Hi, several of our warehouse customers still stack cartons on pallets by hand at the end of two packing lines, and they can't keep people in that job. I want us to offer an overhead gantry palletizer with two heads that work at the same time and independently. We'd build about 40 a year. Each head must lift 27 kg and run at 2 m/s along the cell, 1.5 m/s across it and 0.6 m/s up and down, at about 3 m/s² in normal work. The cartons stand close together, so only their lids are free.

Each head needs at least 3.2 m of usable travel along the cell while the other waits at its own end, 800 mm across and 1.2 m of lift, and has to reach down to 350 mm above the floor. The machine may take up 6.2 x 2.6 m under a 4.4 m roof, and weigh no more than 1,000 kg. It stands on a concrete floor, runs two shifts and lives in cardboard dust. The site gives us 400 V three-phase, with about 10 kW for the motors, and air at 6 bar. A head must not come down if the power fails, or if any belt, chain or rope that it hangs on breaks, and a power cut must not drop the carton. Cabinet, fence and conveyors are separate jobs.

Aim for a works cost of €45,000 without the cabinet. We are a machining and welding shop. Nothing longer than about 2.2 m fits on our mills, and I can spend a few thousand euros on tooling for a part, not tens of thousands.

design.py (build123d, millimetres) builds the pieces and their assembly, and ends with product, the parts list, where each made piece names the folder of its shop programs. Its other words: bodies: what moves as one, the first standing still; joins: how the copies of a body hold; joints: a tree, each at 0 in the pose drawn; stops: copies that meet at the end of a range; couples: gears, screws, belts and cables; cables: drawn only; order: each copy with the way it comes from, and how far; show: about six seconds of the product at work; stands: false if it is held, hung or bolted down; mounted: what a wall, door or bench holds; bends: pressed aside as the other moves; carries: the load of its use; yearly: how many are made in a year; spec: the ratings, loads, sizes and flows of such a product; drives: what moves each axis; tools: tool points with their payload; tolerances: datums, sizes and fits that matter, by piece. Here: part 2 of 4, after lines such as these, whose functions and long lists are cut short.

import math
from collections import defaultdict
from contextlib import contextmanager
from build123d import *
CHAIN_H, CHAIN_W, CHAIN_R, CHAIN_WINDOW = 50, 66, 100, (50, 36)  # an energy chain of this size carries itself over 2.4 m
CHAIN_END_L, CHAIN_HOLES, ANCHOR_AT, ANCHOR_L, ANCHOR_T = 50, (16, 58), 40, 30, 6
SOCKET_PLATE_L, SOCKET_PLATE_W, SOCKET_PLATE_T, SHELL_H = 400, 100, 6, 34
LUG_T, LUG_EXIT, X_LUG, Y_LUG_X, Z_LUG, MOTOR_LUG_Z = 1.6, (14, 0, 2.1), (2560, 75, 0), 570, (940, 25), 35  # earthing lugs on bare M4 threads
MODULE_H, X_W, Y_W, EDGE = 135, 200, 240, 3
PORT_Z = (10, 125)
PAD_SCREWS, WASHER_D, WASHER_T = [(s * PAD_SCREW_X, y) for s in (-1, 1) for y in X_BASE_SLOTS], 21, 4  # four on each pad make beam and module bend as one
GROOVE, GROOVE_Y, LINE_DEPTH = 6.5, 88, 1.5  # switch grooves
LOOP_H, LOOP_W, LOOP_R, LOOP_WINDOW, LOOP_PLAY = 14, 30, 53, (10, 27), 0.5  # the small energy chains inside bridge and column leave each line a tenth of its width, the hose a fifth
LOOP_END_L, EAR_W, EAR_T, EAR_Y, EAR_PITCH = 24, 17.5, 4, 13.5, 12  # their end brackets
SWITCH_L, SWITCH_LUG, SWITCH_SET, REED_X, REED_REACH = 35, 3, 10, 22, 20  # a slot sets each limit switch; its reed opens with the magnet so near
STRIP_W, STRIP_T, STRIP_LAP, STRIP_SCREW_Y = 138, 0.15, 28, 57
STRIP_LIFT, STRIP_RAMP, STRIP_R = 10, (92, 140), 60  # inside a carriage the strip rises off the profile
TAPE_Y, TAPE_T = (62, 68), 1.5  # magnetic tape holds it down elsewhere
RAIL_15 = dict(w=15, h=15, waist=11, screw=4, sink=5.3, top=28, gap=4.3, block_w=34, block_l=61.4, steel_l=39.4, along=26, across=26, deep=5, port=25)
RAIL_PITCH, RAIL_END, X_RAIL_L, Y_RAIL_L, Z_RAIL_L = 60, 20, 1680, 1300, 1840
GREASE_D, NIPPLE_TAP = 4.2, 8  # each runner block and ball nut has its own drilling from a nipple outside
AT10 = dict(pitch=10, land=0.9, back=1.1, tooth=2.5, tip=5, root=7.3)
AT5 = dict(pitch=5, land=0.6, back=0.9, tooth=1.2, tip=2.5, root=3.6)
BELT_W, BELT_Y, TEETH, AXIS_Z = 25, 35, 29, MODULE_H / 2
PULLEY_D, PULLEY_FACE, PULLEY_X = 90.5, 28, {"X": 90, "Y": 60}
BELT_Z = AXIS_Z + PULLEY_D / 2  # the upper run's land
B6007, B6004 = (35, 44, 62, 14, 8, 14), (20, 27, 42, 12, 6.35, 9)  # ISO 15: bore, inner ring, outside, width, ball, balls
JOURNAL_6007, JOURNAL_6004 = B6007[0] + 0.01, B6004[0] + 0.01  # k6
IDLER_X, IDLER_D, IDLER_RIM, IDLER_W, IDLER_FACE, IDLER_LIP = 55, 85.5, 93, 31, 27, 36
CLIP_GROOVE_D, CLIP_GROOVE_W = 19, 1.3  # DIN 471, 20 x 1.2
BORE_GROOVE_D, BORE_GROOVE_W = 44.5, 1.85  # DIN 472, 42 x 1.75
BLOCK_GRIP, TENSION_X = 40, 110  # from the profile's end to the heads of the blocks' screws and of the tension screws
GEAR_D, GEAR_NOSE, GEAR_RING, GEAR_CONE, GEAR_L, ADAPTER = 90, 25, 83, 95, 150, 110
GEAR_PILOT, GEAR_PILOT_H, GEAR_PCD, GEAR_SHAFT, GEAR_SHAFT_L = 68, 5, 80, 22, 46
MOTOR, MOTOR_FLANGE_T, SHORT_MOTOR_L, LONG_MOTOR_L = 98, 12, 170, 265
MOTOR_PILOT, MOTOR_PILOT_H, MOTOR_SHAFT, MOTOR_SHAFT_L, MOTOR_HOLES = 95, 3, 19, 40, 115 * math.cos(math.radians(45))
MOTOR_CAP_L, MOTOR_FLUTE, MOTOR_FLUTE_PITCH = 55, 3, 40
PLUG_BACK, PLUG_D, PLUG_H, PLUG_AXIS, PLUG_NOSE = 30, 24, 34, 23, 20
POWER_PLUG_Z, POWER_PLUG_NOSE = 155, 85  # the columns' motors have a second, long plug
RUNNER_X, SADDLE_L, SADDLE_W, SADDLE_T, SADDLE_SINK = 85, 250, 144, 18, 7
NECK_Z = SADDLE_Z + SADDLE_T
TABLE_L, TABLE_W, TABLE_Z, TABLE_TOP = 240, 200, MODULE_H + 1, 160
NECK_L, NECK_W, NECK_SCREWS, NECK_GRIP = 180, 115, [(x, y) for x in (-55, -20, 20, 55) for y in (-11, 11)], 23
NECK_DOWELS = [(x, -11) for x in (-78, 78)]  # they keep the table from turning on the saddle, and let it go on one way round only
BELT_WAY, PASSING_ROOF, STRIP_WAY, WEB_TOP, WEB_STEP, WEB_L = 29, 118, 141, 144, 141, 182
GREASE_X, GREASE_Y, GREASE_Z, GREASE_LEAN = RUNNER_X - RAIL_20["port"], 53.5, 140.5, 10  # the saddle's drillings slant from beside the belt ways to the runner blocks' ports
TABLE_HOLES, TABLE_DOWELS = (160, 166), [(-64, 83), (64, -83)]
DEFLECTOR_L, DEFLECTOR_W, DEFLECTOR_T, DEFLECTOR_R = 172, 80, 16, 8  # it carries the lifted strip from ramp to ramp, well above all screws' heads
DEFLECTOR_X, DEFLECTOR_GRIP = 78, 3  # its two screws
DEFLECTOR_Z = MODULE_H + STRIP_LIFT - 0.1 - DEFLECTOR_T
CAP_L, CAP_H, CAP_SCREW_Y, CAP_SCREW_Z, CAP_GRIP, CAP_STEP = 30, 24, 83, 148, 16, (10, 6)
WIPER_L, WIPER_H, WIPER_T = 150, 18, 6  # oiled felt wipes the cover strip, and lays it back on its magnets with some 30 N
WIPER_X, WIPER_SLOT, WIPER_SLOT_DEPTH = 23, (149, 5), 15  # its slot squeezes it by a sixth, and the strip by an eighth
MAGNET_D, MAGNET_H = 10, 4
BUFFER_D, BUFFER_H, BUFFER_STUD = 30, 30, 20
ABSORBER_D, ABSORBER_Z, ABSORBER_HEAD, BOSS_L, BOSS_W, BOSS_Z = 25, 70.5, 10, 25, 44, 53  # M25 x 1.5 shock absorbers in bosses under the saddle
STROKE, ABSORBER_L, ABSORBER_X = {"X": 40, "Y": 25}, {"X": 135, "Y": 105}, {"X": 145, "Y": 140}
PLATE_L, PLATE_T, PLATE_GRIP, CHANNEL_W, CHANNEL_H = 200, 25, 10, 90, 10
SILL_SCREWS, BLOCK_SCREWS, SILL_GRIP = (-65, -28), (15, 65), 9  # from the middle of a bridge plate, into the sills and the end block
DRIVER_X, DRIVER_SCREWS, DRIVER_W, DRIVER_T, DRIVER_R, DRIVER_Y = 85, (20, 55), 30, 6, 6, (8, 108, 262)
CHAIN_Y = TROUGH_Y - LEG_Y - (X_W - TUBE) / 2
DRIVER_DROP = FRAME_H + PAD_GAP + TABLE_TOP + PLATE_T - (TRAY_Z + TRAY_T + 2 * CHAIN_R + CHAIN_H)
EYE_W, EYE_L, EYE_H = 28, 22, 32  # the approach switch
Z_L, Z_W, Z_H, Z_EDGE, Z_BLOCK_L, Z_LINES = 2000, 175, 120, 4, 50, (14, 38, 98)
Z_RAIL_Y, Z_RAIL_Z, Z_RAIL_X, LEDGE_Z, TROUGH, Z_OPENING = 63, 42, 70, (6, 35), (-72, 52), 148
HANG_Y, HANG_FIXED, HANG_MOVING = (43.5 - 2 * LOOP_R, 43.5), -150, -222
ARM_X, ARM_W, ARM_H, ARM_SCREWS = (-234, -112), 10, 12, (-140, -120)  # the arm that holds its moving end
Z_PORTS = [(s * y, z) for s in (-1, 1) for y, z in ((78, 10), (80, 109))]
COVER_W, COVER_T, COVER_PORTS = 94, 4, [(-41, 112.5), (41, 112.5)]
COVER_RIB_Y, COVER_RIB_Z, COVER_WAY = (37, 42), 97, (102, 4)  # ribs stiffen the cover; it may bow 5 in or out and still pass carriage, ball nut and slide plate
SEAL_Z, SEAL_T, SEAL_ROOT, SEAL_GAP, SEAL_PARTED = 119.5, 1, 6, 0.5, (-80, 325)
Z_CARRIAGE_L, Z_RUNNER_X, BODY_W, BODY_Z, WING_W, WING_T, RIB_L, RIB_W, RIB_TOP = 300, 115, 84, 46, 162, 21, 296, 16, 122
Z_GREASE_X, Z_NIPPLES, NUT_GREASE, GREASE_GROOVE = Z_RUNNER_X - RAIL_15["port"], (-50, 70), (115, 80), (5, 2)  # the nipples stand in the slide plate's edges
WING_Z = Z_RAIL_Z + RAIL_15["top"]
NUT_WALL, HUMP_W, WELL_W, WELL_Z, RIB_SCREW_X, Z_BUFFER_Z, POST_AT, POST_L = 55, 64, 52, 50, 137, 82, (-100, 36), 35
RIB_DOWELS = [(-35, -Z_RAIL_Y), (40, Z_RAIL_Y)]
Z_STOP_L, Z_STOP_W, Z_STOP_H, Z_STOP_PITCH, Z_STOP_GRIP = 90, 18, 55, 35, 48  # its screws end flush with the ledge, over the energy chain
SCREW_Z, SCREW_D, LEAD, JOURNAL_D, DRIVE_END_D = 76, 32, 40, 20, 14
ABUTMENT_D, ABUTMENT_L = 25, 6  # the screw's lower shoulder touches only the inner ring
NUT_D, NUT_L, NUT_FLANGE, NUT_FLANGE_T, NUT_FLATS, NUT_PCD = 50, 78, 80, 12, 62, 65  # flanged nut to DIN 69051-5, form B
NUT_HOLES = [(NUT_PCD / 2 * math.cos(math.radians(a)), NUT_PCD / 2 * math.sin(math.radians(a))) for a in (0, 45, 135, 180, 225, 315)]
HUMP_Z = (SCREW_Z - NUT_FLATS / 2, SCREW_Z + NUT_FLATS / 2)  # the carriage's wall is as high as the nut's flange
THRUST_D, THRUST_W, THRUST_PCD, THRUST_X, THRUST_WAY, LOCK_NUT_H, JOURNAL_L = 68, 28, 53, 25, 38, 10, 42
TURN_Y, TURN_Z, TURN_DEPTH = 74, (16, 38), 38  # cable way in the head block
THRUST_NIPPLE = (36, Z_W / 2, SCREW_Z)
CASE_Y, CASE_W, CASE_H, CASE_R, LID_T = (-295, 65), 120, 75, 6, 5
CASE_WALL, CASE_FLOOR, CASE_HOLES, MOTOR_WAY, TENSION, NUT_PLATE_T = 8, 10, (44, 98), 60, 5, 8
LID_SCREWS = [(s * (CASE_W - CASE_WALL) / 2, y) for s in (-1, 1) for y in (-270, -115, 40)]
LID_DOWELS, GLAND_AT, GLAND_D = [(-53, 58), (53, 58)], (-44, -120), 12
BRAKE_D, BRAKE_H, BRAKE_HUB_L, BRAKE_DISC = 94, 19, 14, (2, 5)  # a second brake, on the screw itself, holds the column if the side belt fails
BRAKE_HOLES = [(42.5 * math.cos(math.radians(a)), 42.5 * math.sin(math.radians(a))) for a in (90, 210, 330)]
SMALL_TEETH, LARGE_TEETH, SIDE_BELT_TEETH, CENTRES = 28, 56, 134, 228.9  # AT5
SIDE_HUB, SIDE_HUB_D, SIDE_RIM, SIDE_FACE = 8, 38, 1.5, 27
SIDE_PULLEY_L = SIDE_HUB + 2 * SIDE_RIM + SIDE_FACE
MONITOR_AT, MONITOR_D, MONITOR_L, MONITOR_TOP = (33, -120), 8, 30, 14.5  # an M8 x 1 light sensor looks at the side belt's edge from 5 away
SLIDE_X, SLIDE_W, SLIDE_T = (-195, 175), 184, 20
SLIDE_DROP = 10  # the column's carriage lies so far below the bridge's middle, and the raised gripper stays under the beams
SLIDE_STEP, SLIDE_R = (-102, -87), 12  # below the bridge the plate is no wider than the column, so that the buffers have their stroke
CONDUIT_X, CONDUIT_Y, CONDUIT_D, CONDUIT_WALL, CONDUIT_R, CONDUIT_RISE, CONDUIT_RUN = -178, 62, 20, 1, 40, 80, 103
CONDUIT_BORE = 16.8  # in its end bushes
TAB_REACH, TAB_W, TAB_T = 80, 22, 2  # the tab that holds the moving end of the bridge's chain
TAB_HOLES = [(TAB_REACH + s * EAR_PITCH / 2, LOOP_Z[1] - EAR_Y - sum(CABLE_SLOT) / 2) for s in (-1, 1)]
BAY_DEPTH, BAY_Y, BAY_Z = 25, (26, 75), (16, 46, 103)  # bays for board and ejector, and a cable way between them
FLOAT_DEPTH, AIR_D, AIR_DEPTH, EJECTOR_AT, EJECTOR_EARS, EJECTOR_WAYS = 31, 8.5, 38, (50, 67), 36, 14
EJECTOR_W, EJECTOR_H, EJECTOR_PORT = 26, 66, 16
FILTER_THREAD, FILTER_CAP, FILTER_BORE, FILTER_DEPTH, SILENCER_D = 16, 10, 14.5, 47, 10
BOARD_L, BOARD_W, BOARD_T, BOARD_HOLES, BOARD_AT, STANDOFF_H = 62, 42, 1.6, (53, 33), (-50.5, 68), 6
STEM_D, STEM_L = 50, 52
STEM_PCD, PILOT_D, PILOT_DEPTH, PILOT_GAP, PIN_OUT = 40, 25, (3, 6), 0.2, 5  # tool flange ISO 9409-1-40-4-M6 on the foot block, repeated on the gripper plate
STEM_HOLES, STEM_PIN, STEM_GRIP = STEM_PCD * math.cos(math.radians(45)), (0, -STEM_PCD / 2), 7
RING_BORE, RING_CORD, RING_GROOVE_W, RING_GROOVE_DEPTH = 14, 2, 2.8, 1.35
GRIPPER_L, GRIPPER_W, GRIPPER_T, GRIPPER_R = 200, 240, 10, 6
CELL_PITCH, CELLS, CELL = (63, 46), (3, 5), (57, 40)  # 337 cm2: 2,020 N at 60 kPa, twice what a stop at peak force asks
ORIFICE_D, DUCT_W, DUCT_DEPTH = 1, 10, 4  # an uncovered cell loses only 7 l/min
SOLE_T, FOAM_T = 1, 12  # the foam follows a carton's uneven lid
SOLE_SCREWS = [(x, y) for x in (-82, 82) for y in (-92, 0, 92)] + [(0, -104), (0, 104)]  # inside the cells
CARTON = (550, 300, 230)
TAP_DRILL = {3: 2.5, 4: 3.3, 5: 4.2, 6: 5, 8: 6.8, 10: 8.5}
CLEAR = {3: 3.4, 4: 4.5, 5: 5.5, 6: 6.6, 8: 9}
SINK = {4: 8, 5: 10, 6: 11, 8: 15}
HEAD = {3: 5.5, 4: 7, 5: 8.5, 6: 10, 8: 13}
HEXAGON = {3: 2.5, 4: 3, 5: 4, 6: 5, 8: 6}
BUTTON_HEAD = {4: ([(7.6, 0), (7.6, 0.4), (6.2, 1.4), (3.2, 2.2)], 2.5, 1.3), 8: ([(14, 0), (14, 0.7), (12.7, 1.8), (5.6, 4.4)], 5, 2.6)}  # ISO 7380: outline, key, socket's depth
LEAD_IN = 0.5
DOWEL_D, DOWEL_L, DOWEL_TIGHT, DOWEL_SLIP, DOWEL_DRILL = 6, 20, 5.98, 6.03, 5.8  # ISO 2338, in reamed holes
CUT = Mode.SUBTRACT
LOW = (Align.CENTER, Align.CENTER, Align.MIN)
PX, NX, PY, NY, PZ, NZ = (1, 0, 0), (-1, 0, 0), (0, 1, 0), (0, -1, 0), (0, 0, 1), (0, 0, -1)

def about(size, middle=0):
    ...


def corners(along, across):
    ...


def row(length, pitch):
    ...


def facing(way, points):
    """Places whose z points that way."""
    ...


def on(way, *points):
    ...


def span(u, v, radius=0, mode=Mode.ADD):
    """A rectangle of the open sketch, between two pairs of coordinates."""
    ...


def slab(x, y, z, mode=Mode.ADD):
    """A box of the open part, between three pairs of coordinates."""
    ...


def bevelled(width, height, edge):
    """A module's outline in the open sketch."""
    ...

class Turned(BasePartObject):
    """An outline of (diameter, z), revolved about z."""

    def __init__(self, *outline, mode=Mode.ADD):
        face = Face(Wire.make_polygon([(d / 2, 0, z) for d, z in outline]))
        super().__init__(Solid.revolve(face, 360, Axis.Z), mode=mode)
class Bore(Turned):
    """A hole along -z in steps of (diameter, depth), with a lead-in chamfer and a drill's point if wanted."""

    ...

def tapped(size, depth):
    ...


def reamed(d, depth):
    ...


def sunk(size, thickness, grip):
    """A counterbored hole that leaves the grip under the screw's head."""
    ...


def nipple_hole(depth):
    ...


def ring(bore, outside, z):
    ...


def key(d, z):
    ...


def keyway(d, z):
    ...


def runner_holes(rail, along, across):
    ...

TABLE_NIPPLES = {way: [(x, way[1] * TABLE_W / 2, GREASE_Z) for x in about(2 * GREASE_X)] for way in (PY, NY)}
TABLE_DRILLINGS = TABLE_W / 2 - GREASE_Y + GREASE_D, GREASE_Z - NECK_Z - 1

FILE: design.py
def make_carriage_table():
    with BuildPart() as table:
        slab(about(TABLE_L), about(TABLE_W), (TABLE_Z, TABLE_TOP))
        slab(about(NECK_L), about(NECK_W), (NECK_Z, TABLE_Z))
        slab(about(TABLE_L), about(STRIP_WAY), (WEB_TOP, TABLE_TOP), CUT)
        for s in (-1, 1):  # room for the strip's ramps, and for a key to reach the belt clamp's screws
            for start, floor in ((DEFLECTOR_X, WEB_STEP), (WEB_L / 2, TABLE_Z)):
                with BuildSketch(Plane.XY.offset(floor)):
                    span((s * start, s * TABLE_L), about(STRIP_WAY), 11)
                extrude(amount=WEB_TOP - floor, mode=CUT)
        slab(about(NECK_L), about(BELT_WAY, BELT_Y), (NECK_Z, BELT_Z + AT10["land"] + AT10["back"]), CUT)  # holds its own belt in the clamp
        slab(about(NECK_L), about(BELT_WAY, -BELT_Y), (NECK_Z, PASSING_ROOF), CUT)  # lets the other carriage's belt pass
        with BuildSketch(Plane.XY.offset(DEFLECTOR_Z)):
            RectangleRounded(DEFLECTOR_L + 0.4, DEFLECTOR_W + 0.4, DEFLECTOR_R)
        extrude(amount=DEFLECTOR_T, mode=CUT)
        with on(PZ, *[(s * DEFLECTOR_X, 0, DEFLECTOR_Z) for s in (-1, 1)]):
            tapped(4, 9)
        with on(PZ, *[(x, y, WEB_TOP) for x, y in NECK_SCREWS]):
            sunk(8, WEB_TOP - NECK_Z, NECK_GRIP)
        with on(NZ, *[(x, y, NECK_Z) for x, y in NECK_DOWELS]):
            reamed(DOWEL_SLIP, DOWEL_L / 2 + 1)
        with on(PZ, *[(x, y, TABLE_TOP) for x, y in corners(*TABLE_HOLES)]):
            Bore((8, TABLE_TOP - TABLE_Z))
        with on(PZ, *[(x, y, TABLE_TOP) for x, y in TABLE_DOWELS]):
            reamed(DOWEL_TIGHT, DOWEL_L / 2)
        with on(NZ, *[(0, s * GROOVE_Y, TABLE_Z) for s in (-1, 1)]):
            Bore((MAGNET_D + 0.2, MAGNET_H))
        for way in (PX, NX):
            with on(way, *[(way[0] * TABLE_L / 2, s * CAP_SCREW_Y, CAP_SCREW_Z) for s in (-1, 1)]):
                tapped(4, 11)
        for way, points in TABLE_NIPPLES.items():
            with on(way, *points):
                nipple_hole(TABLE_DRILLINGS[0])
        with on(NZ, *[(x, y, NECK_Z) for x, y in corners(2 * GREASE_X, 2 * GREASE_Y)]):
            Bore((CLEAR[3], TABLE_DRILLINGS[1]), point=True)
    return table.part


def make_strip_deflector():
    with BuildPart() as pad:
        with BuildSketch():
            RectangleRounded(DEFLECTOR_L, DEFLECTOR_W, DEFLECTOR_R)
        extrude(amount=DEFLECTOR_T)
        chamfer(pad.edges().group_by(Axis.Z)[-1], LEAD_IN)
        with on(PZ, *[(x, 0, DEFLECTOR_T) for x in about(2 * DEFLECTOR_X)]):
            sunk(4, DEFLECTOR_T, DEFLECTOR_GRIP)
        with on(PZ, *[(x, y, DEFLECTOR_T) for x, y in NECK_SCREWS]):
            Bore((SINK[8], DEFLECTOR_T))
    return pad.part


def make_carriage_cap():
    with BuildPart() as cap:
        with BuildSketch(Plane.YZ), Locations((0, TABLE_Z)):
            bevelled(TABLE_W, CAP_H, EDGE)
        extrude(amount=CAP_L)
        slab((CAP_L - CAP_STEP[0], CAP_L), about(TABLE_W), (TABLE_TOP - CAP_STEP[1], TABLE_TOP), CUT)
        slab((0, CAP_L), about(STRIP_WAY), (TABLE_Z, TABLE_Z + STRIP_LIFT), CUT)  # the cover strip's way
        with BuildSketch(Plane.XY.offset(TABLE_Z)), Locations((WIPER_X, 0)):
            SlotOverall(*WIPER_SLOT, rotation=90)
        extrude(amount=WIPER_SLOT_DEPTH, mode=CUT)
        with on(PX, *[(CAP_L, s * CAP_SCREW_Y, CAP_SCREW_Z) for s in (-1, 1)]):
            sunk(4, CAP_L, CAP_GRIP)
    return cap.part


def make_strip_wiper():
    with BuildPart() as wiper:
        with BuildSketch():
            span(about(WIPER_L), (0, WIPER_H), LEAD_IN)
        extrude(amount=WIPER_T)
    return wiper.part


PLATE_SCREWS = [(z - AXIS_Z, y) for z in PORT_Z for y in SILL_SCREWS + BLOCK_SCREWS]


def make_bridge_plate():
    with BuildPart() as plate:
        with BuildSketch():
            RectangleRounded(PLATE_L, TABLE_W, EDGE)
        extrude(amount=PLATE_T)
        slab(about(CHANNEL_W), about(TABLE_W), (0, CHANNEL_H), CUT)  # cable way
        with on(PZ, *[(x, y, PLATE_T) for x, y in corners(*TABLE_HOLES)]):
            sunk(8, PLATE_T, PLATE_GRIP)
        with on(NZ, *[(x, y, 0) for x, y in PLATE_SCREWS]):
            sunk(8, PLATE_T, SILL_GRIP)
        with on(NZ, *[(x, y, 0) for x, y in TABLE_DOWELS]):
            reamed(DOWEL_SLIP, DOWEL_L / 2 + 1)
        with on(PZ, *[(s * DRIVER_X, y, PLATE_T) for s in (-1, 1) for y in DRIVER_SCREWS]):
            tapped(5, 15)
    return plate.part


DRIVER_HOLES = [(x, CHAIN_Y + y, DRIVER_T - DRIVER_DROP) for x, y in corners(*CHAIN_HOLES)]


def make_chain_driver():
    (start, leg, end), t = DRIVER_Y, DRIVER_T
    with BuildPart() as driver:
        with BuildSketch(Plane.YZ):
            with BuildLine():
                FilletPolyline((start, t / 2), (leg, t / 2), (leg, t / 2 - DRIVER_DROP), (end, t / 2 - DRIVER_DROP), radius=DRIVER_R + t / 2)
            trace(line_width=t)
        extrude(amount=DRIVER_W / 2, both=True)
        with on(PZ, *[(0, y, t) for y in DRIVER_SCREWS]):
            Bore((CLEAR[5], t))
        with on(PZ, *DRIVER_HOLES):
            Bore((5, t))
    return driver.part


SLIDE_NIPPLES = {way: [(x, way[1] * SLIDE_W / 2, SLIDE_T / 2) for x in along] for way, along in ((PY, Z_NIPPLES), (NY, (*Z_NIPPLES, NUT_GREASE[0])))}
SLIDE_DRILLINGS = SLIDE_W / 2 - Z_RAIL_Y + GREASE_D, SLIDE_T / 2 - 1


def make_slide_plate():
    with BuildPart() as plate:
        with BuildSketch() as outline:
            side = [(SLIDE_X[1], SLIDE_W / 2), (SLIDE_STEP[1], SLIDE_W / 2), (SLIDE_STEP[0], Z_W / 2), (SLIDE_X[0], Z_W / 2)]
            Polygon(*side, *[(x, -y) for x, y in side[::-1]], align=None)
            fillet(outline.vertices().filter_by_position(Axis.X, *SLIDE_STEP), SLIDE_R)
            ends = outline.vertices().group_by(Axis.X)
            fillet(ends[0] + ends[-1], EDGE)
        extrude(amount=SLIDE_T)
        with on(NZ, *[(x + SLIDE_DROP, y, 0) for y, x in corners(*TABLE_HOLES)]):
            sunk(8, SLIDE_T, PLATE_GRIP)
        with on(PZ, *[(x, y, SLIDE_T) for x, y in corners(2 * RIB_SCREW_X, 2 * Z_RAIL_Y)]):
            sunk(8, SLIDE_T, PLATE_GRIP)
        with Locations(*facing(PZ, [(x + SLIDE_DROP, y, SLIDE_T) for y, x in TABLE_DOWELS]), *facing(NZ, [(x, y, 0) for x, y in RIB_DOWELS])):
            reamed(DOWEL_SLIP, DOWEL_L / 2 + 1)
        slab(SLIDE_X, about(COVER_WAY[0]), (0, COVER_WAY[1]), CUT)
        for way, points in SLIDE_NIPPLES.items():
            with on(way, *points):
                nipple_hole(SLIDE_DRILLINGS[0])
            with on(NZ, *[(x, way[1] * Z_RAIL_Y, 0) for x, _, _ in points]):
                Bore((CLEAR[3], SLIDE_DRILLINGS[1]), point=True)
        with on(PZ, (CONDUIT_X, CONDUIT_Y, SLIDE_T)):
            Bore((CONDUIT_D + 0.2, SLIDE_T))
        with on(PY, (CONDUIT_X, SLIDE_W / 2, SLIDE_T / 2)):
            Bore((6, SLIDE_W / 2 - CONDUIT_Y))
    return plate.part


def make_conduit():
    with BuildPart() as conduit:
        with BuildLine(Plane.XZ):
            FilletPolyline((0, 0), (0, CONDUIT_RUN), (CONDUIT_RISE, CONDUIT_RUN), radius=CONDUIT_R)
        with BuildSketch():
            Circle(CONDUIT_D / 2)
            Circle(CONDUIT_D / 2 - CONDUIT_WALL, mode=CUT)
        sweep()
    return conduit.part


def make_conduit_tab():
    with BuildPart() as tab:
        with BuildSketch():
            span((CONDUIT_D / 4, TAB_REACH + LOOP_END_L / 2), about(TAB_W))
            Circle(CONDUIT_D / 2, mode=CUT)
            with Locations(*TAB_HOLES):
                Circle(CLEAR[3] / 2, mode=CUT)
        extrude(amount=TAB_T)
    return tab.part


# ---------------------------------------------------------------- column

Z_BUFFERS = {PX: (-Z_RAIL_Y, Z_RAIL_Y), NX: (-Z_RAIL_Y,)}

def make_z_carriage():
    end = Z_CARRIAGE_L / 2
    with BuildPart() as carriage:
        with BuildSketch(Plane.YZ):
            span(about(BODY_W), (BODY_Z, WING_Z))
            span(about(WING_W), (WING_Z, WING_Z + WING_T))
        extrude(amount=end, both=True)
        slab((end - NUT_WALL, end), about(HUMP_W), HUMP_Z)
        with BuildSketch(Plane.XY.offset(WING_Z)), GridLocations(1, 2 * Z_RAIL_Y, 1, 2):
            SlotOverall(RIB_L, RIB_W)  # round noses part the sealing lips
        extrude(amount=RIB_TOP - WING_Z)
        with BuildSketch(Plane.XY.offset(WELL_Z)):
            span((-2 * end, end - NUT_WALL), about(WELL_W), 11)
        extrude(amount=RIB_TOP, mode=CUT)
        with on(PX, (end, 0, SCREW_Z)):
            Bore((NUT_D, NUT_WALL + 11), lead=LEAD_IN)
            with Locations(*NUT_HOLES):
                tapped(8, 16)
        with on(PZ, *[(x, y, WING_Z + WING_T) for x, y in runner_holes(RAIL_15, Z_RUNNER_X, Z_RAIL_Y)]):
            Bore((CLEAR[4], WING_T))
        with on(PZ, *[(x, y, RIB_TOP) for x, y in corners(2 * RIB_SCREW_X, 2 * Z_RAIL_Y)]):
            tapped(8, 17)
        with on(PZ, *[(x, y, RIB_TOP) for x, y in RIB_DOWELS]):
            reamed(DOWEL_TIGHT, DOWEL_L / 2)
        with on(NZ, (*POST_AT, BODY_Z)):
            tapped(5, 10)
        with on(NZ, *[(x, HANG_Y[1] - EAR_Y, BODY_Z) for x in ARM_SCREWS]):
            tapped(4, 15)
        with BuildSketch(Plane.XY.offset(RIB_TOP)):  # grease grooves, closed by the slide plate
            for inlet, outlet in zip(Z_NIPPLES, about(2 * Z_GREASE_X)):
                with Locations(*[((inlet + outlet) / 2, y) for y in about(2 * Z_RAIL_Y)]):
                    SlotCenterToCenter(abs(outlet - inlet), GREASE_GROOVE[0])
        extrude(amount=-GREASE_GROOVE[1], mode=CUT)
        with on(PZ, *[(x, y, RIB_TOP) for x, y in corners(2 * Z_GREASE_X, 2 * Z_RAIL_Y)]):
            Bore((GREASE_D, RIB_TOP - WING_Z))
        with on(PZ, (NUT_GREASE[0], -Z_RAIL_Y, RIB_TOP)):
            Bore((GREASE_D, RIB_TOP - NUT_GREASE[1]))
        with on(NY, (NUT_GREASE[0], -WING_W / 2, NUT_GREASE[1])):
            Bore((6, 14), (TAP_DRILL[6], WING_W / 2))
        for way, places in Z_BUFFERS.items():
            with on(way, *[(way[0] * end, y, Z_BUFFER_Z) for y in places]):
                tapped(8, BUFFER_STUD + 2)
    return carriage.part


def make_loop_arm():
    with BuildPart() as arm:
        slab(ARM_X, about(ARM_W), about(ARM_H))
        for size, along in ((4, ARM_SCREWS), (3, about(EAR_PITCH, HANG_MOVING))):
            with on(PZ, *[(x, 0, ARM_H / 2) for x in along]):
                Bore((CLEAR[size], ARM_H))
    return arm.part


def make_z_stop():
    with BuildPart() as stop:
        Box(Z_STOP_L, Z_STOP_W, Z_STOP_H, align=LOW)
        with on(PZ, *[(x, 0, Z_STOP_H) for x in row(Z_STOP_L, Z_STOP_PITCH)]):
            sunk(6, Z_STOP_H, Z_STOP_GRIP)
    return stop.part


def column_block(way):
    """The face on the profile is x = 0."""
    with BuildPart() as block:
        with BuildSketch(Plane.YZ):
            bevelled(Z_W, Z_H, Z_EDGE)
        extrude(amount=way[0] * Z_BLOCK_L)
        with on(way, *[(way[0] * Z_BLOCK_L, y, z) for y, z in Z_PORTS + COVER_PORTS]):
            sunk(6, Z_BLOCK_L, BLOCK_GRIP)
    return block.part


def make_head_block():
    with BuildPart() as block:
        add(column_block(PX))
        with on(PX, (Z_BLOCK_L, 0, SCREW_Z)):
            Bore((THRUST_D, Z_BLOCK_L - THRUST_X), (THRUST_WAY, Z_BLOCK_L), lead=LEAD_IN)
            with GridLocations(*CASE_HOLES[::-1], 2, 2):
                tapped(6, 17)
        with on(PX, (THRUST_X, 0, SCREW_Z)), PolarLocations(THRUST_PCD / 2, 4):
            tapped(6, 14)
        with BuildSketch(Plane.YZ):
            span((-Z_W, TURN_Y), TURN_Z, 9)
        extrude(amount=TURN_DEPTH, mode=CUT)
        with on(PY, THRUST_NIPPLE):
            nipple_hole(Z_W / 2)
    return block.part


BOARD_POSTS = [(-BAY_DEPTH, BOARD_AT[0] + v, BOARD_AT[1] + u) for u, v in corners(*BOARD_HOLES)]
VACUUM_PORT, EXHAUST_PORT = [(EJECTOR_AT[0], z) for z in about(EJECTOR_WAYS, EJECTOR_AT[1])]
FILTER_AT = (-AIR_DEPTH, Z_W / 2, Z_H / 2)


def make_foot_block():
    with BuildPart() as block:
        add(column_block(NX))
        with BuildSketch(Plane.YZ):
            span(about(2 * BAY_Y[1]), BAY_Z[:2], 5.5)
            for s in (-1, 1):
                span([s * y for y in BAY_Y], BAY_Z[::2], 5.5)
        extrude(amount=-BAY_DEPTH, mode=CUT)
        with on(PX, (0, 0, SCREW_Z)):
            Bore((B6004[2], FLOAT_DEPTH), lead=LEAD_IN)
        with on(PX, *BOARD_POSTS):
            tapped(3, 7)
        with on(PX, (-BAY_DEPTH, *EJECTOR_AT)), GridLocations(1, EJECTOR_EARS, 1, 2):
            tapped(4, 10)
        with on(PX, (-BAY_DEPTH, *VACUUM_PORT)):
            Bore((AIR_D - 1, AIR_DEPTH - BAY_DEPTH))
        with on(NX, (-Z_BLOCK_L, *EXHAUST_PORT)):
            Bore((SILENCER_D, 10), (SILENCER_D - 1, Z_BLOCK_L - BAY_DEPTH))  # the ejector blows out here, under the column
        with on(PY, FILTER_AT):
            Bore((FILTER_THREAD, FILTER_CAP + 3), (FILTER_BORE, FILTER_DEPTH), (AIR_D, Z_W / 2 + 5), point=True)  # vacuum passage, with the filter in its mouth
            Turned((0, -FILTER_DEPTH), (FILTER_BORE, -FILTER_DEPTH), (0, -FILTER_DEPTH - 0.3 * FILTER_BORE), mode=CUT)
        with on(NX, (-Z_BLOCK_L, 0, Z_H / 2)):
            Bore((PILOT_D, PILOT_DEPTH[1]), (AIR_D - 1, Z_BLOCK_L - AIR_DEPTH), lead=LEAD_IN)
            with GridLocations(STEM_HOLES, STEM_HOLES, 2, 2):
                tapped(6, 13)
        with on(NX, (-Z_BLOCK_L, STEM_PIN[1], Z_H / 2)):
            reamed(DOWEL_SLIP, PIN_OUT + 1)
    return block.part


def make_side_drive_housing():
    with BuildPart() as housing:
        with BuildSketch():
            span(about(CASE_W), CASE_Y, CASE_R)
        extrude(amount=CASE_H)
        with BuildSketch(Plane.XY.offset(CASE_FLOOR)):
            span(about(CASE_W - 2 * CASE_WALL), (CASE_Y[0] + CASE_WALL, CASE_Y[1] - CASE_WALL), 12)
        extrude(amount=CASE_H, mode=CUT)
        with BuildSketch():
            Circle(THRUST_D / 2 + 0.1)
            with GridLocations(*CASE_HOLES, 2, 2):
                Circle(CLEAR[6] / 2)
            with Locations(MONITOR_AT):
                Circle(MONITOR_D / 2)
            with Locations(GLAND_AT):
                Circle(GLAND_D / 2)
            with Locations((0, -CENTRES)):
                Circle(MOTOR_WAY / 2)
                with GridLocations(MOTOR_HOLES, MOTOR_HOLES, 2, 2):
                    SlotCenterToCenter(TENSION, CLEAR[8], rotation=90)  # the motor slides to tension the belt
        extrude(amount=CASE_FLOOR, mode=CUT)
        with BuildSketch(), Locations((0, -CENTRES)):
            SlotCenterToCenter(TENSION, MOTOR_PILOT + 0.2, rotation=90)
        extrude(amount=MOTOR_PILOT_H + 0.5, mode=CUT)
        with on(PZ, *[(x, y, CASE_H) for x, y in LID_SCREWS]):
            tapped(4, 9)
        with on(PZ, *[(x, y, CASE_H) for x, y in LID_DOWELS]):
            reamed(DOWEL_TIGHT, DOWEL_L - LID_T)
    return housing.part


def make_side_drive_lid():
    with BuildPart() as lid:
        with BuildSketch():
            span(about(CASE_W), CASE_Y, CASE_R)
            with Locations(*LID_SCREWS, *BRAKE_HOLES):
                Circle(CLEAR[4] / 2, mode=CUT)
            with Locations(*LID_DOWELS):
                Circle(DOWEL_SLIP / 2, mode=CUT)
        extrude(amount=LID_T)
    return lid.part


def make_nut_plate():
    with BuildPart() as plate:
        with BuildSketch():
            RectangleRounded(MOTOR + 2, MOTOR + 2, 9)
            Circle(MOTOR_WAY / 2, mode=CUT)
            with GridLocations(MOTOR_HOLES, MOTOR_HOLES, 2, 2):
                Circle(8 / 2, mode=CUT)
        extrude(amount=NUT_PLATE_T)
    return plate.part


def make_distribution_board():
    with BuildPart() as board:
        with BuildSketch():
            Rectangle(BOARD_L, BOARD_W)
            with GridLocations(*BOARD_HOLES, 2, 2):
                Circle(1.6, mode=CUT)
        extrude(amount=BOARD_T)
    return board.part


# ---------------------------------------------------------------- gripper


STEM_ENDS = (PILOT_GAP - PILOT_DEPTH[0], STEM_L + PILOT_DEPTH[1] - PILOT_GAP)


def stem_end(tip, face):
    """The outline from a pilot's tip to the stem's side."""
    inward, pilot = math.copysign(LEAD_IN, face - tip), PILOT_D - 0.03
    return [(pilot - 1, tip), (pilot, tip + inward), (pilot, face), (STEM_D - 1, face), (STEM_D, face + inward)]


def make_gripper_stem():
    low, high = STEM_ENDS
    with BuildPart() as stem:
        Turned((AIR_D, low), *stem_end(low, 0), *stem_end(high, STEM_L)[::-1], (AIR_D, high))
        with BuildSketch(Plane.XY.offset(low), Plane.XY.offset(high - RING_GROOVE_DEPTH)):
            Circle(RING_BORE / 2 + RING_GROOVE_W)
            Circle(RING_BORE / 2, mode=CUT)
        extrude(amount=RING_GROOVE_DEPTH, mode=CUT)
        with on(PZ, (0, 0, STEM_L)), GridLocations(STEM_HOLES, STEM_HOLES, 2, 2):
            Bore((CLEAR[6], STEM_L))
        with Locations(*facing(PZ, [(*STEM_PIN, STEM_L)]), *facing(NZ, [(*STEM_PIN, 0)])):
            reamed(DOWEL_TIGHT, DOWEL_L - PIN_OUT)
    return stem.part


def make_gripper_plate():
    along, across = [pitch * (count - 1) for pitch, count in zip(CELL_PITCH, CELLS)]
    with BuildPart() as plate:
        with BuildSketch():
            RectangleRounded(GRIPPER_L, GRIPPER_W, GRIPPER_R)
        extrude(amount=GRIPPER_T)
        with BuildSketch():  # a ladder of vacuum ducts over the cells
            with GridLocations(1, CELL_PITCH[1], 1, CELLS[1]):
                SlotCenterToCenter(along, DUCT_W)
            with GridLocations(along, 1, 2, 1):
                Rectangle(DUCT_W, across)
        extrude(amount=DUCT_DEPTH, mode=CUT)
        with on(PZ, (0, 0, GRIPPER_T)):
            Bore((PILOT_D, PILOT_DEPTH[0]), (AIR_D, GRIPPER_T), lead=LEAD_IN)
        with on(PZ, (*STEM_PIN, GRIPPER_T)):
            reamed(DOWEL_SLIP, PIN_OUT + LEAD_IN)
        with on(NZ, (0, 0, 0)), GridLocations(STEM_HOLES, STEM_HOLES, 2, 2):
            sunk(6, GRIPPER_T, STEM_GRIP)
        with on(NZ, *[(x, y, 0) for x, y in SOLE_SCREWS]):
            tapped(3, 6)
    return plate.part


def make_orifice_plate():
    with BuildPart() as sheet:
        with BuildSketch():
            RectangleRounded(GRIPPER_L, GRIPPER_W, GRIPPER_R)
            with GridLocations(*CELL_PITCH, *CELLS):
                Circle(ORIFICE_D / 2, mode=CUT)
            with Locations(*SOLE_SCREWS):
                Circle(CLEAR[3] / 2, mode=CUT)
            with GridLocations(STEM_HOLES, STEM_HOLES, 2, 2):
                Circle(SINK[6] / 2, mode=CUT)  # the gripper comes off whole, by the four screws in its middle cell
        extrude(amount=SOLE_T)
    return sheet.part


def make_foam_pad():
    with BuildPart() as pad:
        with BuildSketch():
            RectangleRounded(GRIPPER_L, GRIPPER_W, GRIPPER_R)
            with GridLocations(*CELL_PITCH, *CELLS):
                RectangleRounded(*CELL, GRIPPER_R, mode=CUT)
        extrude(amount=FOAM_T)
    return pad.part


# ---------------------------------------------------------------- bought parts


def rail_bar(rail, length, play=0):
    w, n, h = rail["w"] / 2 + play, rail["waist"] / 2 + play, rail["h"]
    half = [(w, 0), (w, h * 0.45), (n, h * 0.58), (n, h * 0.68), (w, h * 0.8), (w, h * 0.95 + play), (w - h * 0.05, h + play)]
    with BuildPart() as bar:
        with BuildSketch(Plane.YZ):
            Polygon(*half, *[(-u, v) for u, v in half[::-1]], align=None)
        extrude(amount=length / 2, both=True)
    return bar.part


def make_rail(rail, length):
    with BuildPart() as bar:
        add(rail_bar(rail, length))
        with on(PZ, *[(x, 0, rail["h"]) for x in row(length - 2 * RAIL_END, RAIL_PITCH)]):
            Bore((SINK[rail["screw"]] - 0.5, rail["sink"]), (CLEAR[rail["screw"]] + 0.5, rail["h"]))
    return bar.part


def make_runner_block(rail):
    with BuildPart() as block:
        slab(about(rail["steel_l"]), about(rail["block_w"]), (rail["gap"], rail["top"]))
        slab(about(rail["block_l"]), about(rail["block_w"] - 1), (rail["gap"], rail["top"] - 1))  # end caps and seals
        add(rail_bar(rail, rail["block_l"], 0.05), mode=CUT)
        with on(PZ, *[(x, y, rail["top"]) for x, y in corners(rail["along"], rail["across"])]):
            Bore((rail["screw"], rail["deep"]))
        with on(PZ, (-rail["port"], 0, rail["top"])):  # grease port with its sealing ring
            ring(0, 11, (-1, 0))
            Bore((3, 4))
    return block.part


def toothed_belt(form, large, small, centres, count, bare=0):
    """A belt round lands of two radii, at x = 0 and x = -centres. If bare is given, runs longer than twice that show their teeth next to the wheels only."""
    r1, r2 = large + form["land"], small + form["land"]
    lean = math.asin((r1 - r2) / centres)
    run, wrap1, wrap2 = centres * math.cos(lean), r1 * (math.pi / 2 + lean), r2 * (math.pi / 2 - lean)
    half = wrap1 + run + wrap2

    def point(s, out):
        side, s = (1, s) if 0 <= s <= half else (-1, -s % (2 * half))
        along = min(max(s - wrap1, 0), run) / run
        turn = min(s, wrap1) / r1 + max(s - wrap1 - run, 0) / r2
        r = r1 + (r2 - r1) * along + out
        return r * math.cos(turn) - centres * along, side * r * math.sin(turn)

    flanks = [(-form["root"] / 2, 0), (-form["tip"] / 2, form["tooth"]), (form["tip"] / 2, form["tooth"]), (form["root"] / 2, 0)]
    teeth = [2 * half * k / count for k in range(count)]
    teeth = [s for s in teeth if not bare or not bare - centres < point(s, 0)[0] < -bare]
    with BuildPart() as belt:
        with BuildSketch():
            with BuildLine():
                a, b, c, d = [point(s, form["back"]) for s in (wrap1, wrap1 + run, -wrap1 - run, -wrap1)]
                Line(a, b)
                ThreePointArc(b, point(half, form["back"]), c)
                Line(c, d)
                ThreePointArc(d, point(0, form["back"]), a)
            make_face()
            Polygon(*[point(s + u, -form["land"] - depth) for s in teeth for u, depth in flanks], align=None, mode=CUT)
        extrude(amount=BELT_W / 2, both=True)
    return belt.part


def make_module_belt(length, pulley):
    """Its two ends meet in the carriage's clamp; it is drawn closed."""
    centres = length + pulley + IDLER_X
    return toothed_belt(AT10, PULLEY_D / 2, PULLEY_D / 2, centres, TEETH + 2 * centres // AT10["pitch"], bare=160)


def side_radius(teeth):
    return teeth * AT5["pitch"] / (2 * math.pi) - AT5["land"]


def make_side_belt():
    return toothed_belt(AT5, side_radius(LARGE_TEETH), side_radius(SMALL_TEETH), CENTRES, SIDE_BELT_TEETH)


def make_side_pulley(teeth, bore):
    """Only the small one has rims, so that the belt slides onto the large one."""
    radius = side_radius(teeth)
    with BuildPart() as pulley:
        with BuildSketch(Plane.XY.offset(SIDE_HUB)):
            Circle(radius)
            with PolarLocations(radius, teeth):
                Polygon((0.2, 2.1), (-1.3, 1.4), (-1.3, -1.4), (0.2, -2.1), align=None, mode=CUT)
        extrude(amount=SIDE_PULLEY_L - SIDE_HUB)
        Cylinder(SIDE_HUB_D / 2, SIDE_HUB, align=LOW)
        if teeth == SMALL_TEETH:
            with Locations((0, 0, SIDE_HUB), (0, 0, SIDE_PULLEY_L - SIDE_RIM)):
                Cylinder(radius + 3, SIDE_RIM, align=LOW)
        Hole(bore / 2)
        keyway(bore, (0, SIDE_PULLEY_L))
        with on(PX, (SIDE_HUB_D / 2, 0, SIDE_HUB / 2)):
            Bore((4, SIDE_HUB_D / 2))
    return pulley.part


def make_cover_strip(length, carriages):
    (top, foot), end = STRIP_RAMP, length / 2 + STRIP_LAP
    run = [(-end, 0), *[(x + u, z) for x in carriages for u, z in ((-foot, 0), (-top, STRIP_LIFT), (top, STRIP_LIFT), (foot, 0))], (end, 0)]
    with BuildPart() as strip:
        with BuildSketch(Plane.XZ):
            with BuildLine():
                for lift, x in ((0, -end), (STRIP_T, end)):
                    FilletPolyline(*[(u, z + lift) for u, z in run], radius=STRIP_R)
                    Line((x, 0), (x, STRIP_T))
            make_face()
        extrude(amount=STRIP_W / 2, both=True)
        with GridLocations(length + STRIP_LAP, 2 * STRIP_SCREW_Y, 2, 2):
            Hole(CLEAR[4] / 2)
    return strip.part


def make_magnetic_tape(length):
    with BuildPart() as tape:
        slab(about(length), TAPE_Y, (-TAPE_T, 0))
    return tape.part


def make_sealing_lip():
    with BuildPart() as lip:
        with BuildSketch():
            span(about(Z_L), (COVER_W / 2 - SEAL_ROOT, Z_OPENING / 2 - SEAL_GAP))
            span(SEAL_PARTED, (COVER_W / 2, Z_OPENING), mode=CUT)  # here it curls inward, with 8 of room beside the rib and 5 beside the conduit
        extrude(amount=SEAL_T / 2, both=True)
    return lip.part


def make_inner_ring(bearing):
    bore, land, outside, width, ball, balls = bearing
    with BuildPart() as race:
        ring(bore, land, (0, width))
        with Locations((0, 0, width / 2)), PolarLocations((bore + outside) / 4, balls, 180 / balls):
            Sphere(ball / 2)
    return race.part


def make_outer_ring(bearing):
    bore, land, outside, width, ball, _ = bearing
    with BuildPart() as race:
        ring(land + 0.5, outside, (0, width))  # with its two seals
        chamfer(race.edges().filter_by(GeomType.CIRCLE).group_by(SortBy.RADIUS)[-1], 0.3)
        with Locations((0, 0, width / 2)):
            Torus((bore + outside) / 4, ball / 2 + 0.05, mode=CUT)
    return race.part


def make_thrust_inner_ring():
    with BuildPart() as race:
        ring(JOURNAL_D, 34, (0, THRUST_W))
    return race.part


def make_thrust_outer_ring():
    with BuildPart() as race:
        ring(34.2, THRUST_D, (0, THRUST_W))
        with PolarLocations(THRUST_PCD / 2, 4):
            Hole(CLEAR[6] / 2)
    return race.part


def make_lock_nut():
    with BuildPart() as nut:
        with BuildSketch():
            Circle(16)
            Circle(JOURNAL_D / 2, mode=CUT)
            with PolarLocations(16, 4):
                Rectangle(4, 4, mode=CUT)
        extrude(amount=LOCK_NUT_H)
    return nut.part


def make_circlip():
    with BuildPart() as clip:
        with BuildSketch():
            Circle(12)
            with PolarLocations(11.5, 2, -16, 64):
                Circle(2)
                Circle(1, mode=CUT)
            Circle(CLIP_GROOVE_D / 2, mode=CUT)
            span((0, 15), about(2), mode=CUT)
        extrude(amount=1.2)
    return clip.part


def make_bore_circlip():
    with BuildPart() as clip:
        with BuildSketch():
            Circle(BORE_GROOVE_D / 2)
            Circle(BORE_GROOVE_D / 2 - 4, mode=CUT)
            with PolarLocations(18.5, 2, -22, 88):
                Circle(2.6)
                Circle(1.25, mode=CUT)
            span((0, 25), about(10), mode=CUT)
        extrude(amount=1.75)
    return clip.part


SCREW_ENDS = (-Z_L / 2 - 1, Z_L / 2 + THRUST_X)  # the bearings' shoulders
BALL_THREAD = (SCREW_ENDS[0] + ABUTMENT_L, SCREW_ENDS[1])


def make_ball_screw():
    low, high = SCREW_ENDS
    clip, seat = low - 2 * B6004[3], high + JOURNAL_L
    tip = Z_L / 2 + Z_BLOCK_L + CASE_H - BRAKE_H + BRAKE_HUB_L
    with BuildPart() as screw:
        Turned((0, clip - 3), (JOURNAL_D, clip - 3), (JOURNAL_D, clip - CLIP_GROOVE_W), (CLIP_GROOVE_D, clip - CLIP_GROOVE_W), (CLIP_GROOVE_D, clip), (JOURNAL_6004, clip),
               (JOURNAL_6004, low), (ABUTMENT_D, low), (ABUTMENT_D, BALL_THREAD[0]), (SCREW_D, BALL_THREAD[0]), (SCREW_D, high),
               (JOURNAL_D, high), (JOURNAL_D, seat), (DRIVE_END_D, seat), (DRIVE_END_D, tip - LEAD_IN), (DRIVE_END_D - 1, tip), (0, tip))
        key(DRIVE_END_D, (seat + 4, tip - 1))
    return screw.part


def make_ball_nut():
    with BuildPart() as nut:
        with BuildSketch():
            Circle(NUT_FLANGE / 2)
            Rectangle(NUT_FLANGE, NUT_FLATS, mode=Mode.INTERSECT)
            with Locations(*NUT_HOLES):
                Circle(CLEAR[8] / 2, mode=CUT)
        extrude(amount=NUT_FLANGE_T)
        ring(0, NUT_D - 0.02, (-NUT_L, 0))  # g6
        Hole(SCREW_D / 2 + 0.05)
        with on(NX, (-NUT_D / 2, NUT_GREASE[1] - SCREW_Z, NUT_GREASE[0] - Z_CARRIAGE_L / 2)):
            Bore((GREASE_D, NUT_D / 2))
    return nut.part


def make_screw_brake():
    """Coil, springs and armature are drawn as one body."""
    low, high = BRAKE_DISC
    with BuildPart() as brake:
        Turned((32, 0), (BRAKE_D, 0), (BRAKE_D, BRAKE_H), (32, BRAKE_H), (32, high + 0.1), (74, high + 0.1), (74, low - 0.1), (32, low - 0.1))
        with on(PZ, *[(x, y, BRAKE_H) for x, y in BRAKE_HOLES]):
            Bore((4, 10))
    return brake.part


def make_brake_disc():
    with BuildPart() as disc:
        ring(DRIVE_END_D, 28, (0, BRAKE_HUB_L))
        ring(DRIVE_END_D, 72, BRAKE_DISC)
        keyway(DRIVE_END_D, (0, BRAKE_HUB_L))
    return disc.part


def make_gearbox_nose():
    with BuildPart() as nose:
        Turned((35.1, -GEAR_PILOT_H), (GEAR_PILOT - 0.02, -GEAR_PILOT_H), (GEAR_PILOT - 0.02, 0), (GEAR_D, 0), (GEAR_D, GEAR_NOSE), (35.1, GEAR_NOSE))
        with on(NZ, (0, 0, 0)), PolarLocations(GEAR_PCD / 2, 4):
            Bore((6, 12))
    return nose.part


def make_gearbox_ring(second_stage):
    with BuildPart() as housing:
        ring(72, GEAR_D, (GEAR_NOSE, GEAR_RING + second_stage))
    return housing.part


def make_gearbox_adapter():
    with BuildPart() as adapter:
        with BuildSketch(Plane.XY.offset(GEAR_CONE)):
            RectangleRounded(ADAPTER, ADAPTER, 10)
        extrude(amount=GEAR_L - GEAR_CONE)
        Turned((0, GEAR_RING), (GEAR_D, GEAR_RING), (ADAPTER - 2, GEAR_CONE), (0, GEAR_CONE))
        with on(PZ, (0, 0, GEAR_L)):
            Bore((MOTOR_PILOT, MOTOR_PILOT_H + 1), (40.1, GEAR_L - GEAR_RING))
            with GridLocations(MOTOR_HOLES, MOTOR_HOLES, 2, 2):
                Bore((8, GEAR_L - GEAR_CONE))  # through, so that a key reaches the flange's screws
    return adapter.part


def make_gearbox_output():
    shaft = GEAR_SHAFT - 0.02
    with BuildPart() as output:
        Turned((0, -GEAR_SHAFT_L), (shaft - 1, -GEAR_SHAFT_L), (shaft, LEAD_IN - GEAR_SHAFT_L), (shaft, -6), (35, -6), (35, GEAR_NOSE + 0.1), (70, GEAR_NOSE + 0.1), (70, 60), (0, 60))
        key(GEAR_SHAFT, (2 - GEAR_SHAFT_L, -12))
    return output.part


def make_gearbox_input(second_stage):
    sun = 60.1 - second_stage
    with BuildPart() as hub:
        Turned((0, sun), (16, sun), (16, 76), (50, 76), (50, GEAR_RING - 0.1), (40, GEAR_RING - 0.1), (40, 142), (MOTOR_SHAFT, 142), (MOTOR_SHAFT, 108), (0, 108))
        keyway(MOTOR_SHAFT, (108, 142))
    return hub.part


def motor_sockets(length, two_plugs):
    return [(MOTOR / 2, 0, z) for z in (length - PLUG_BACK, POWER_PLUG_Z)[:1 + two_plugs]]


def make_motor(length, two_plugs=False):
    with BuildPart() as motor:
        with BuildSketch() as body:
            Rectangle(MOTOR, MOTOR)
            chamfer(body.vertices(), 20)
        extrude(amount=length)
        chamfer(motor.edges().group_by(Axis.Z)[-1], 5)
        with BuildSketch(), PolarLocations(MOTOR / 2, 4), GridLocations(1, MOTOR_FLUTE_PITCH, 1, 2):
            Rectangle(MOTOR_FLUTE, MOTOR_FLUTE)
        extrude(amount=length - MOTOR_CAP_L, mode=CUT)
        with BuildSketch(Plane.XY.offset(length - MOTOR_CAP_L)):  # the seam of the encoder's cap
            add(body.sketch)
            offset(amount=-MOTOR_FLUTE / 2, mode=CUT)
        extrude(amount=MOTOR_FLUTE / 2, mode=CUT)
        with GridLocations(MOTOR_HOLES, MOTOR_HOLES, 2, 2):
            Hole(8.5)
        with BuildSketch():
            RectangleRounded(MOTOR + 2, MOTOR + 2, CASE_R)
            with GridLocations(MOTOR_HOLES, MOTOR_HOLES, 2, 2):
                Circle(CLEAR[8] / 2, mode=CUT)
        extrude(amount=MOTOR_FLANGE_T)
        ring(0, MOTOR_PILOT - 0.02, (-MOTOR_PILOT_H, 0))
        with on(PX, *motor_sockets(length, two_plugs)):
            Cylinder(8.5, 12, align=LOW)  # M17 socket
        if two_plugs:
            with on(PX, (MOTOR / 2, 0, MOTOR_LUG_Z)):
                Bore((4, 8))  # earthing screw
        Turned((0, -MOTOR_PILOT_H), (25.1, -MOTOR_PILOT_H), (25.1, 24.9), (57, 24.9), (57, length - 69.9), (0, length - 69.9), mode=CUT)
    return motor.part


def make_rotor(length):
    with BuildPart() as rotor:
        Turned((0, -MOTOR_SHAFT_L), (MOTOR_SHAFT - 1, -MOTOR_SHAFT_L), (MOTOR_SHAFT, LEAD_IN - MOTOR_SHAFT_L), (MOTOR_SHAFT, -MOTOR_PILOT_H), (25, -MOTOR_PILOT_H), (25, 25), (56, 25), (56, length - 70), (0, length - 70))
        key(MOTOR_SHAFT, (2 - MOTOR_SHAFT_L, -10))
    return rotor.part


def make_motor_plug(nose=PLUG_NOSE, d=15):
    with BuildPart() as plug:
        Turned((17, 0), (PLUG_D - 3, 0), (PLUG_D - 3, 14), (PLUG_D, 16), (PLUG_D, PLUG_H - 2), (PLUG_D - 4, PLUG_H), (0, PLUG_H), (0, 13), (17, 13))
        with on(NY, (0, 0, PLUG_AXIS)):
            Cylinder(d / 2, nose, align=LOW)
    return plug.part


def make_socket(thread, length, bore):
    """A closed shell with a cable gland covers the wiring side, which is +z."""
    with BuildPart() as socket:
        with BuildSketch():
            RegularPolygon(thread / 2 + 2, 6, major_radius=False)
        extrude(amount=4)
        Turned((0, -SOCKET_PLATE_T - 2), (thread, -SOCKET_PLATE_T - 2), (thread, 0), (thread + 1, 0), (thread + 1, SHELL_H - 4), (thread - 5, SHELL_H), (0, SHELL_H))
        ring(bore, thread - 2, (-SOCKET_PLATE_T - length, -SOCKET_PLATE_T - 2))
    return socket.part


def make_gland():
    with BuildPart() as gland:
        with BuildSketch():
            RegularPolygon(7.5, 6, major_radius=False)
        extrude(amount=12)
        Turned((0, -CASE_FLOOR), (GLAND_D, -CASE_FLOOR), (GLAND_D, 0), (14, 0), (14, 14), (8, 18), (0, 18))
        Hole(2.05)
    return gland.part


def make_chain_end():
    """The lines are tied to the comb in its window, which isn't drawn."""
    with BuildPart() as bracket:
        with BuildSketch(Plane.YZ):
            Rectangle(CHAIN_W, CHAIN_H)
            RectangleRounded(*CHAIN_WINDOW, EDGE, mode=CUT)
        extrude(amount=CHAIN_END_L / 2, both=True)
        with GridLocations(*CHAIN_HOLES, 2, 2):
            Hole(CLEAR[5] / 2)
    return bracket.part


def make_loop_end():
    with BuildPart() as bracket:
        with BuildSketch(Plane.YZ):
            span(about(LOOP_H), (0, LOOP_W))
            span((-EAR_W, 0), (0, EAR_T))
            span(about(LOOP_WINDOW[0]), about(LOOP_WINDOW[1], LOOP_W / 2), 2, CUT)
        extrude(amount=LOOP_END_L / 2, both=True)
        with on(NZ, *[(x, -EAR_Y, 0) for x in about(EAR_PITCH)]):
            Bore((3, EAR_T))
    return bracket.part


def make_approach_switch():
    with BuildPart() as switch:
        middle = sum(DRIVER_SCREWS) / 2
        with BuildSketch():
            span(about(EYE_W), (DRIVER_SCREWS[0] - 6, DRIVER_SCREWS[1] + 6), EDGE)
            with Locations(*[(0, y) for y in DRIVER_SCREWS]):
                Circle(CLEAR[5] / 2, mode=CUT)
        extrude(amount=DRIVER_T)
        slab(about(EYE_W), about(EYE_L, middle), (0, EYE_H))
        with on(NX, (-EYE_W / 2, middle, 20)):
            Bore((14, 1))  # lens
    return switch.part


def make_grease_nipple():
    with BuildPart() as nipple:
        with BuildSketch():
            RegularPolygon(3.5, 6, major_radius=False)
        extrude(amount=3)
        ring(0, 6, (-5.5, 0))
        Turned((0, 1), (2, 1), (5.5, 3), (0, 3), mode=CUT)
    return nipple.part


def make_earth_lug():
    reach, _, middle = LUG_EXIT
    with BuildPart() as lug:
        with BuildSketch():
            Circle(4)
            span((0, reach - 6), about(2 * middle - 1))
            Circle(4.3 / 2, mode=CUT)
        extrude(amount=LUG_T)
        with on(NX, LUG_EXIT):
            Cylinder(middle - 0.1, 7, align=LOW)
    return lug.part

def make_limit_switch():
    with BuildPart() as switch:
        with BuildSketch():
            span((-SWITCH_SET / 2 - 4, SWITCH_L), about(GROOVE - 0.3))
            SlotCenterToCenter(SWITCH_SET, CLEAR[3], mode=CUT)
        extrude(amount=SWITCH_LUG)
        slab((SWITCH_SET / 2 + 4, SWITCH_L), about(GROOVE - 0.3), (0, 2 * SWITCH_LUG))
    return switch.part


def make_belt_monitor():
    with BuildPart() as sensor:
        with BuildSketch():
            RegularPolygon(6.5, 6, major_radius=False)  # its lock nut
        extrude(amount=-4)
        ring(0, MONITOR_D, (MONITOR_TOP - MONITOR_L, MONITOR_TOP))
    return sensor.part


def make_dowel_pin():
    with BuildPart() as pin:
        Cylinder(DOWEL_D / 2, DOWEL_L, align=LOW)
        chamfer(pin.edges().filter_by(GeomType.CIRCLE), LEAD_IN)
    return pin.part


def make_magnet():
    with BuildPart() as magnet:
        Cylinder(MAGNET_D / 2, MAGNET_H, align=LOW)
    return magnet.part


def make_cable_bush(hole, wall, nose=2.5):
    """Four tongues snap behind the wall."""
    catch, end = wall + 0.3, wall + nose
    with BuildPart() as bush:
        Turned((hole - 2, -end), (hole - 1, -end), (hole + 0.8, -catch), (hole - 0.1, -catch), (hole - 0.1, 0), (hole + 3, 0), (hole + 3, 1), (hole - 2, 1))
        with BuildSketch(Plane.XY.offset(-end)), PolarLocations(0, 2, 45, 180):
            Rectangle(2 * hole, 1.5)
        extrude(amount=min(end - 0.2, 10), mode=CUT)
    return bush.part


def make_conduit_bush():
    spigot = CONDUIT_D - 2 * CONDUIT_WALL - 0.1
    with BuildPart() as bush:
        Turned((CONDUIT_BORE, -8), (spigot, -8), (spigot, 0), (CONDUIT_D, 0), (CONDUIT_D, 2), (CONDUIT_BORE, 2))
        fillet(bush.edges().group_by(Axis.Z)[-1].sort_by(SortBy.RADIUS)[0], 1.2)
    return bush.part


def make_washer():
    with BuildPart() as washer:
        ring(8.4, WASHER_D, (0, WASHER_T))
    return washer.part


def make_earth_stud():
    with BuildPart() as stud:
        with BuildSketch(Plane.XY, Plane.XY.offset(-9)):
            RegularPolygon(5, 6, major_radius=False)
        extrude(amount=-5)
        ring(0, 12, (-9, -5))  # the washers that take the cable's lug
        ring(0, 6, (-17, SOCKET_PLATE_T + 1))
    return stud.part


def make_buffer():
    with BuildPart() as buffer:
        Turned((0, -BUFFER_STUD), (8, -BUFFER_STUD), (8, 0), (BUFFER_D, 0), (BUFFER_D, 3), (BUFFER_D - 5, BUFFER_H), (0, BUFFER_H))
    return buffer.part


def make_absorber(axis):
    """The threaded body, with its lock nut; the rod leaves it at z = 0."""
    with BuildPart() as body:
        with BuildSketch(Plane.XY.offset(SADDLE_L / 2 - ABSORBER_X[axis])):
            RegularPolygon(15, 6, major_radius=False)
        extrude(amount=8)
        ring(0, ABSORBER_D, (-ABSORBER_L[axis], 0))
        Bore((8.1, STROKE[axis] + 20))
    return body.part


def make_absorber_rod(axis):
    out, tip = STROKE[axis], STROKE[axis] + ABSORBER_HEAD
    with BuildPart() as rod:
        Turned((0, -20), (8, -20), (8, out), (22, out), (22, tip - 2), (18, tip), (0, tip))
    return rod.part


def make_slot_nut():
    with BuildPart() as nut:
        with BuildSketch(Plane.YZ):
            Polygon((6.75, 0), (-6.75, 0), (-6.75, -4), (-4.5, -6.4), (4.5, -6.4), (6.75, -4), align=None)
        extrude(amount=11, both=True)
        Hole(8 / 2)
    return nut.part


def make_ejector():
    with BuildPart() as ejector:
        Box(EJECTOR_EARS + 10, 24, 8, align=LOW)
        Box(EJECTOR_W, 24, 48, align=LOW)
        Box(EJECTOR_W, 20, EJECTOR_H, align=LOW)  # suction and blow-off valves, vacuum switch
        with on(NX, (-EJECTOR_W / 2, 0, EJECTOR_PORT)):
            Cylinder(6, 1, align=LOW)  # push-in port for the 6 mm hose
        with on(NZ, *[(x, 0, 0) for x in about(EJECTOR_WAYS)]):
            Bore((AIR_D - 1, 8))  # vacuum and exhaust
        with GridLocations(EJECTOR_EARS, 1, 2, 1):
            Hole(CLEAR[4] / 2, 8)
    return ejector.part


def make_vacuum_filter():
    """Air enters by the nose, so that the dust stays inside and comes out with the cartridge. Its mesh is drawn as two windows."""
    with BuildPart() as cartridge:
        nose = -FILTER_DEPTH - 8
        Turned((0, 0), (FILTER_THREAD, 0), (FILTER_THREAD, -FILTER_CAP), (11.5, -FILTER_CAP), (11.5, 4 - FILTER_DEPTH), (AIR_D - 0.1, 4 - FILTER_DEPTH), (AIR_D - 0.1, nose),
               (6.5, nose), (6.5, -FILTER_CAP), (0, -FILTER_CAP))
        slab(about(FILTER_THREAD), about(5), (6 - FILTER_DEPTH, -FILTER_CAP - 4), CUT)
        hexagon_socket(8, 0, 5)
    return cartridge.part


def make_silencer():
    with BuildPart() as silencer:
        with BuildSketch():
            RegularPolygon(6.5, 6, major_radius=False)
        extrude(amount=5)
        ring(0, SILENCER_D, (-7, 0))
        Hole(3.5)  # its sintered disc isn't drawn
    return silencer.part


def make_standoff(size, across, length):
    with BuildPart() as post:
        with BuildSketch():
            RegularPolygon(across / 2, 6, major_radius=False)
        extrude(amount=length)
        ring(0, size, (-size - 3, 0))
        with on(PZ, (0, 0, length)):
            Bore((size, size + 2))
    return post.part


def make_o_ring():
    with BuildPart() as seal:
        Torus((RING_BORE + RING_CORD) / 2, RING_CORD / 2)
    return seal.part


def hexagon_socket(across, top, depth):
    with BuildSketch(Plane.XY.offset(top)) as socket:
        RegularPolygon(across / 2, 6, major_radius=False)
    extrude(socket.sketch, -depth, mode=CUT)


def make_screw(size, length):
    with BuildPart() as screw:
        Turned((0, -length), (size, -length), (size, 0), (HEAD[size], 0), (HEAD[size], size), (0, size))
        hexagon_socket(HEXAGON[size], size, 0.55 * size)
    return screw.part


def make_button_screw(size, length):
    dome, across, depth = BUTTON_HEAD[size]
    top = dome[-1][1]
    with BuildPart() as screw:
        Turned((0, -length), (size, -length), (size, 0), *dome, (0, top))
        hexagon_socket(across, top, depth)
    return screw.part


def make_set_screw(size, length):
    with BuildPart() as screw:
        ring(0, size, (-length, 0))
        chamfer(screw.edges().sort_by(Axis.Z)[0], 0.6)
        hexagon_socket(size / 2, 0, size / 2)
    return screw.part


def make_carton():
    with BuildPart() as carton:
        slab(about(CARTON[0]), about(CARTON[1]), (-CARTON[2], 0))
        fillet(carton.edges(), EDGE)
    return carton.part


# ---------------------------------------------------------------- places, in the order of assembly

places, bodies, order = defaultdict(list), defaultdict(list, frame=[]), []
joins, joints, couples, stops, bends, drives, tools, cables, flows = [], [], [], [], [], [], [], [], []
open_steps = [order]
HALF_TURN = Rot(0, 0, 180)


def spot(frame, point=(0, 0, 0)):
    return [round(v, 3) for v in (frame * Pos(*point)).position]


def heading(frame, way):
    return [round(v, 6) for v in (frame * Pos(*way)).position - frame.position]
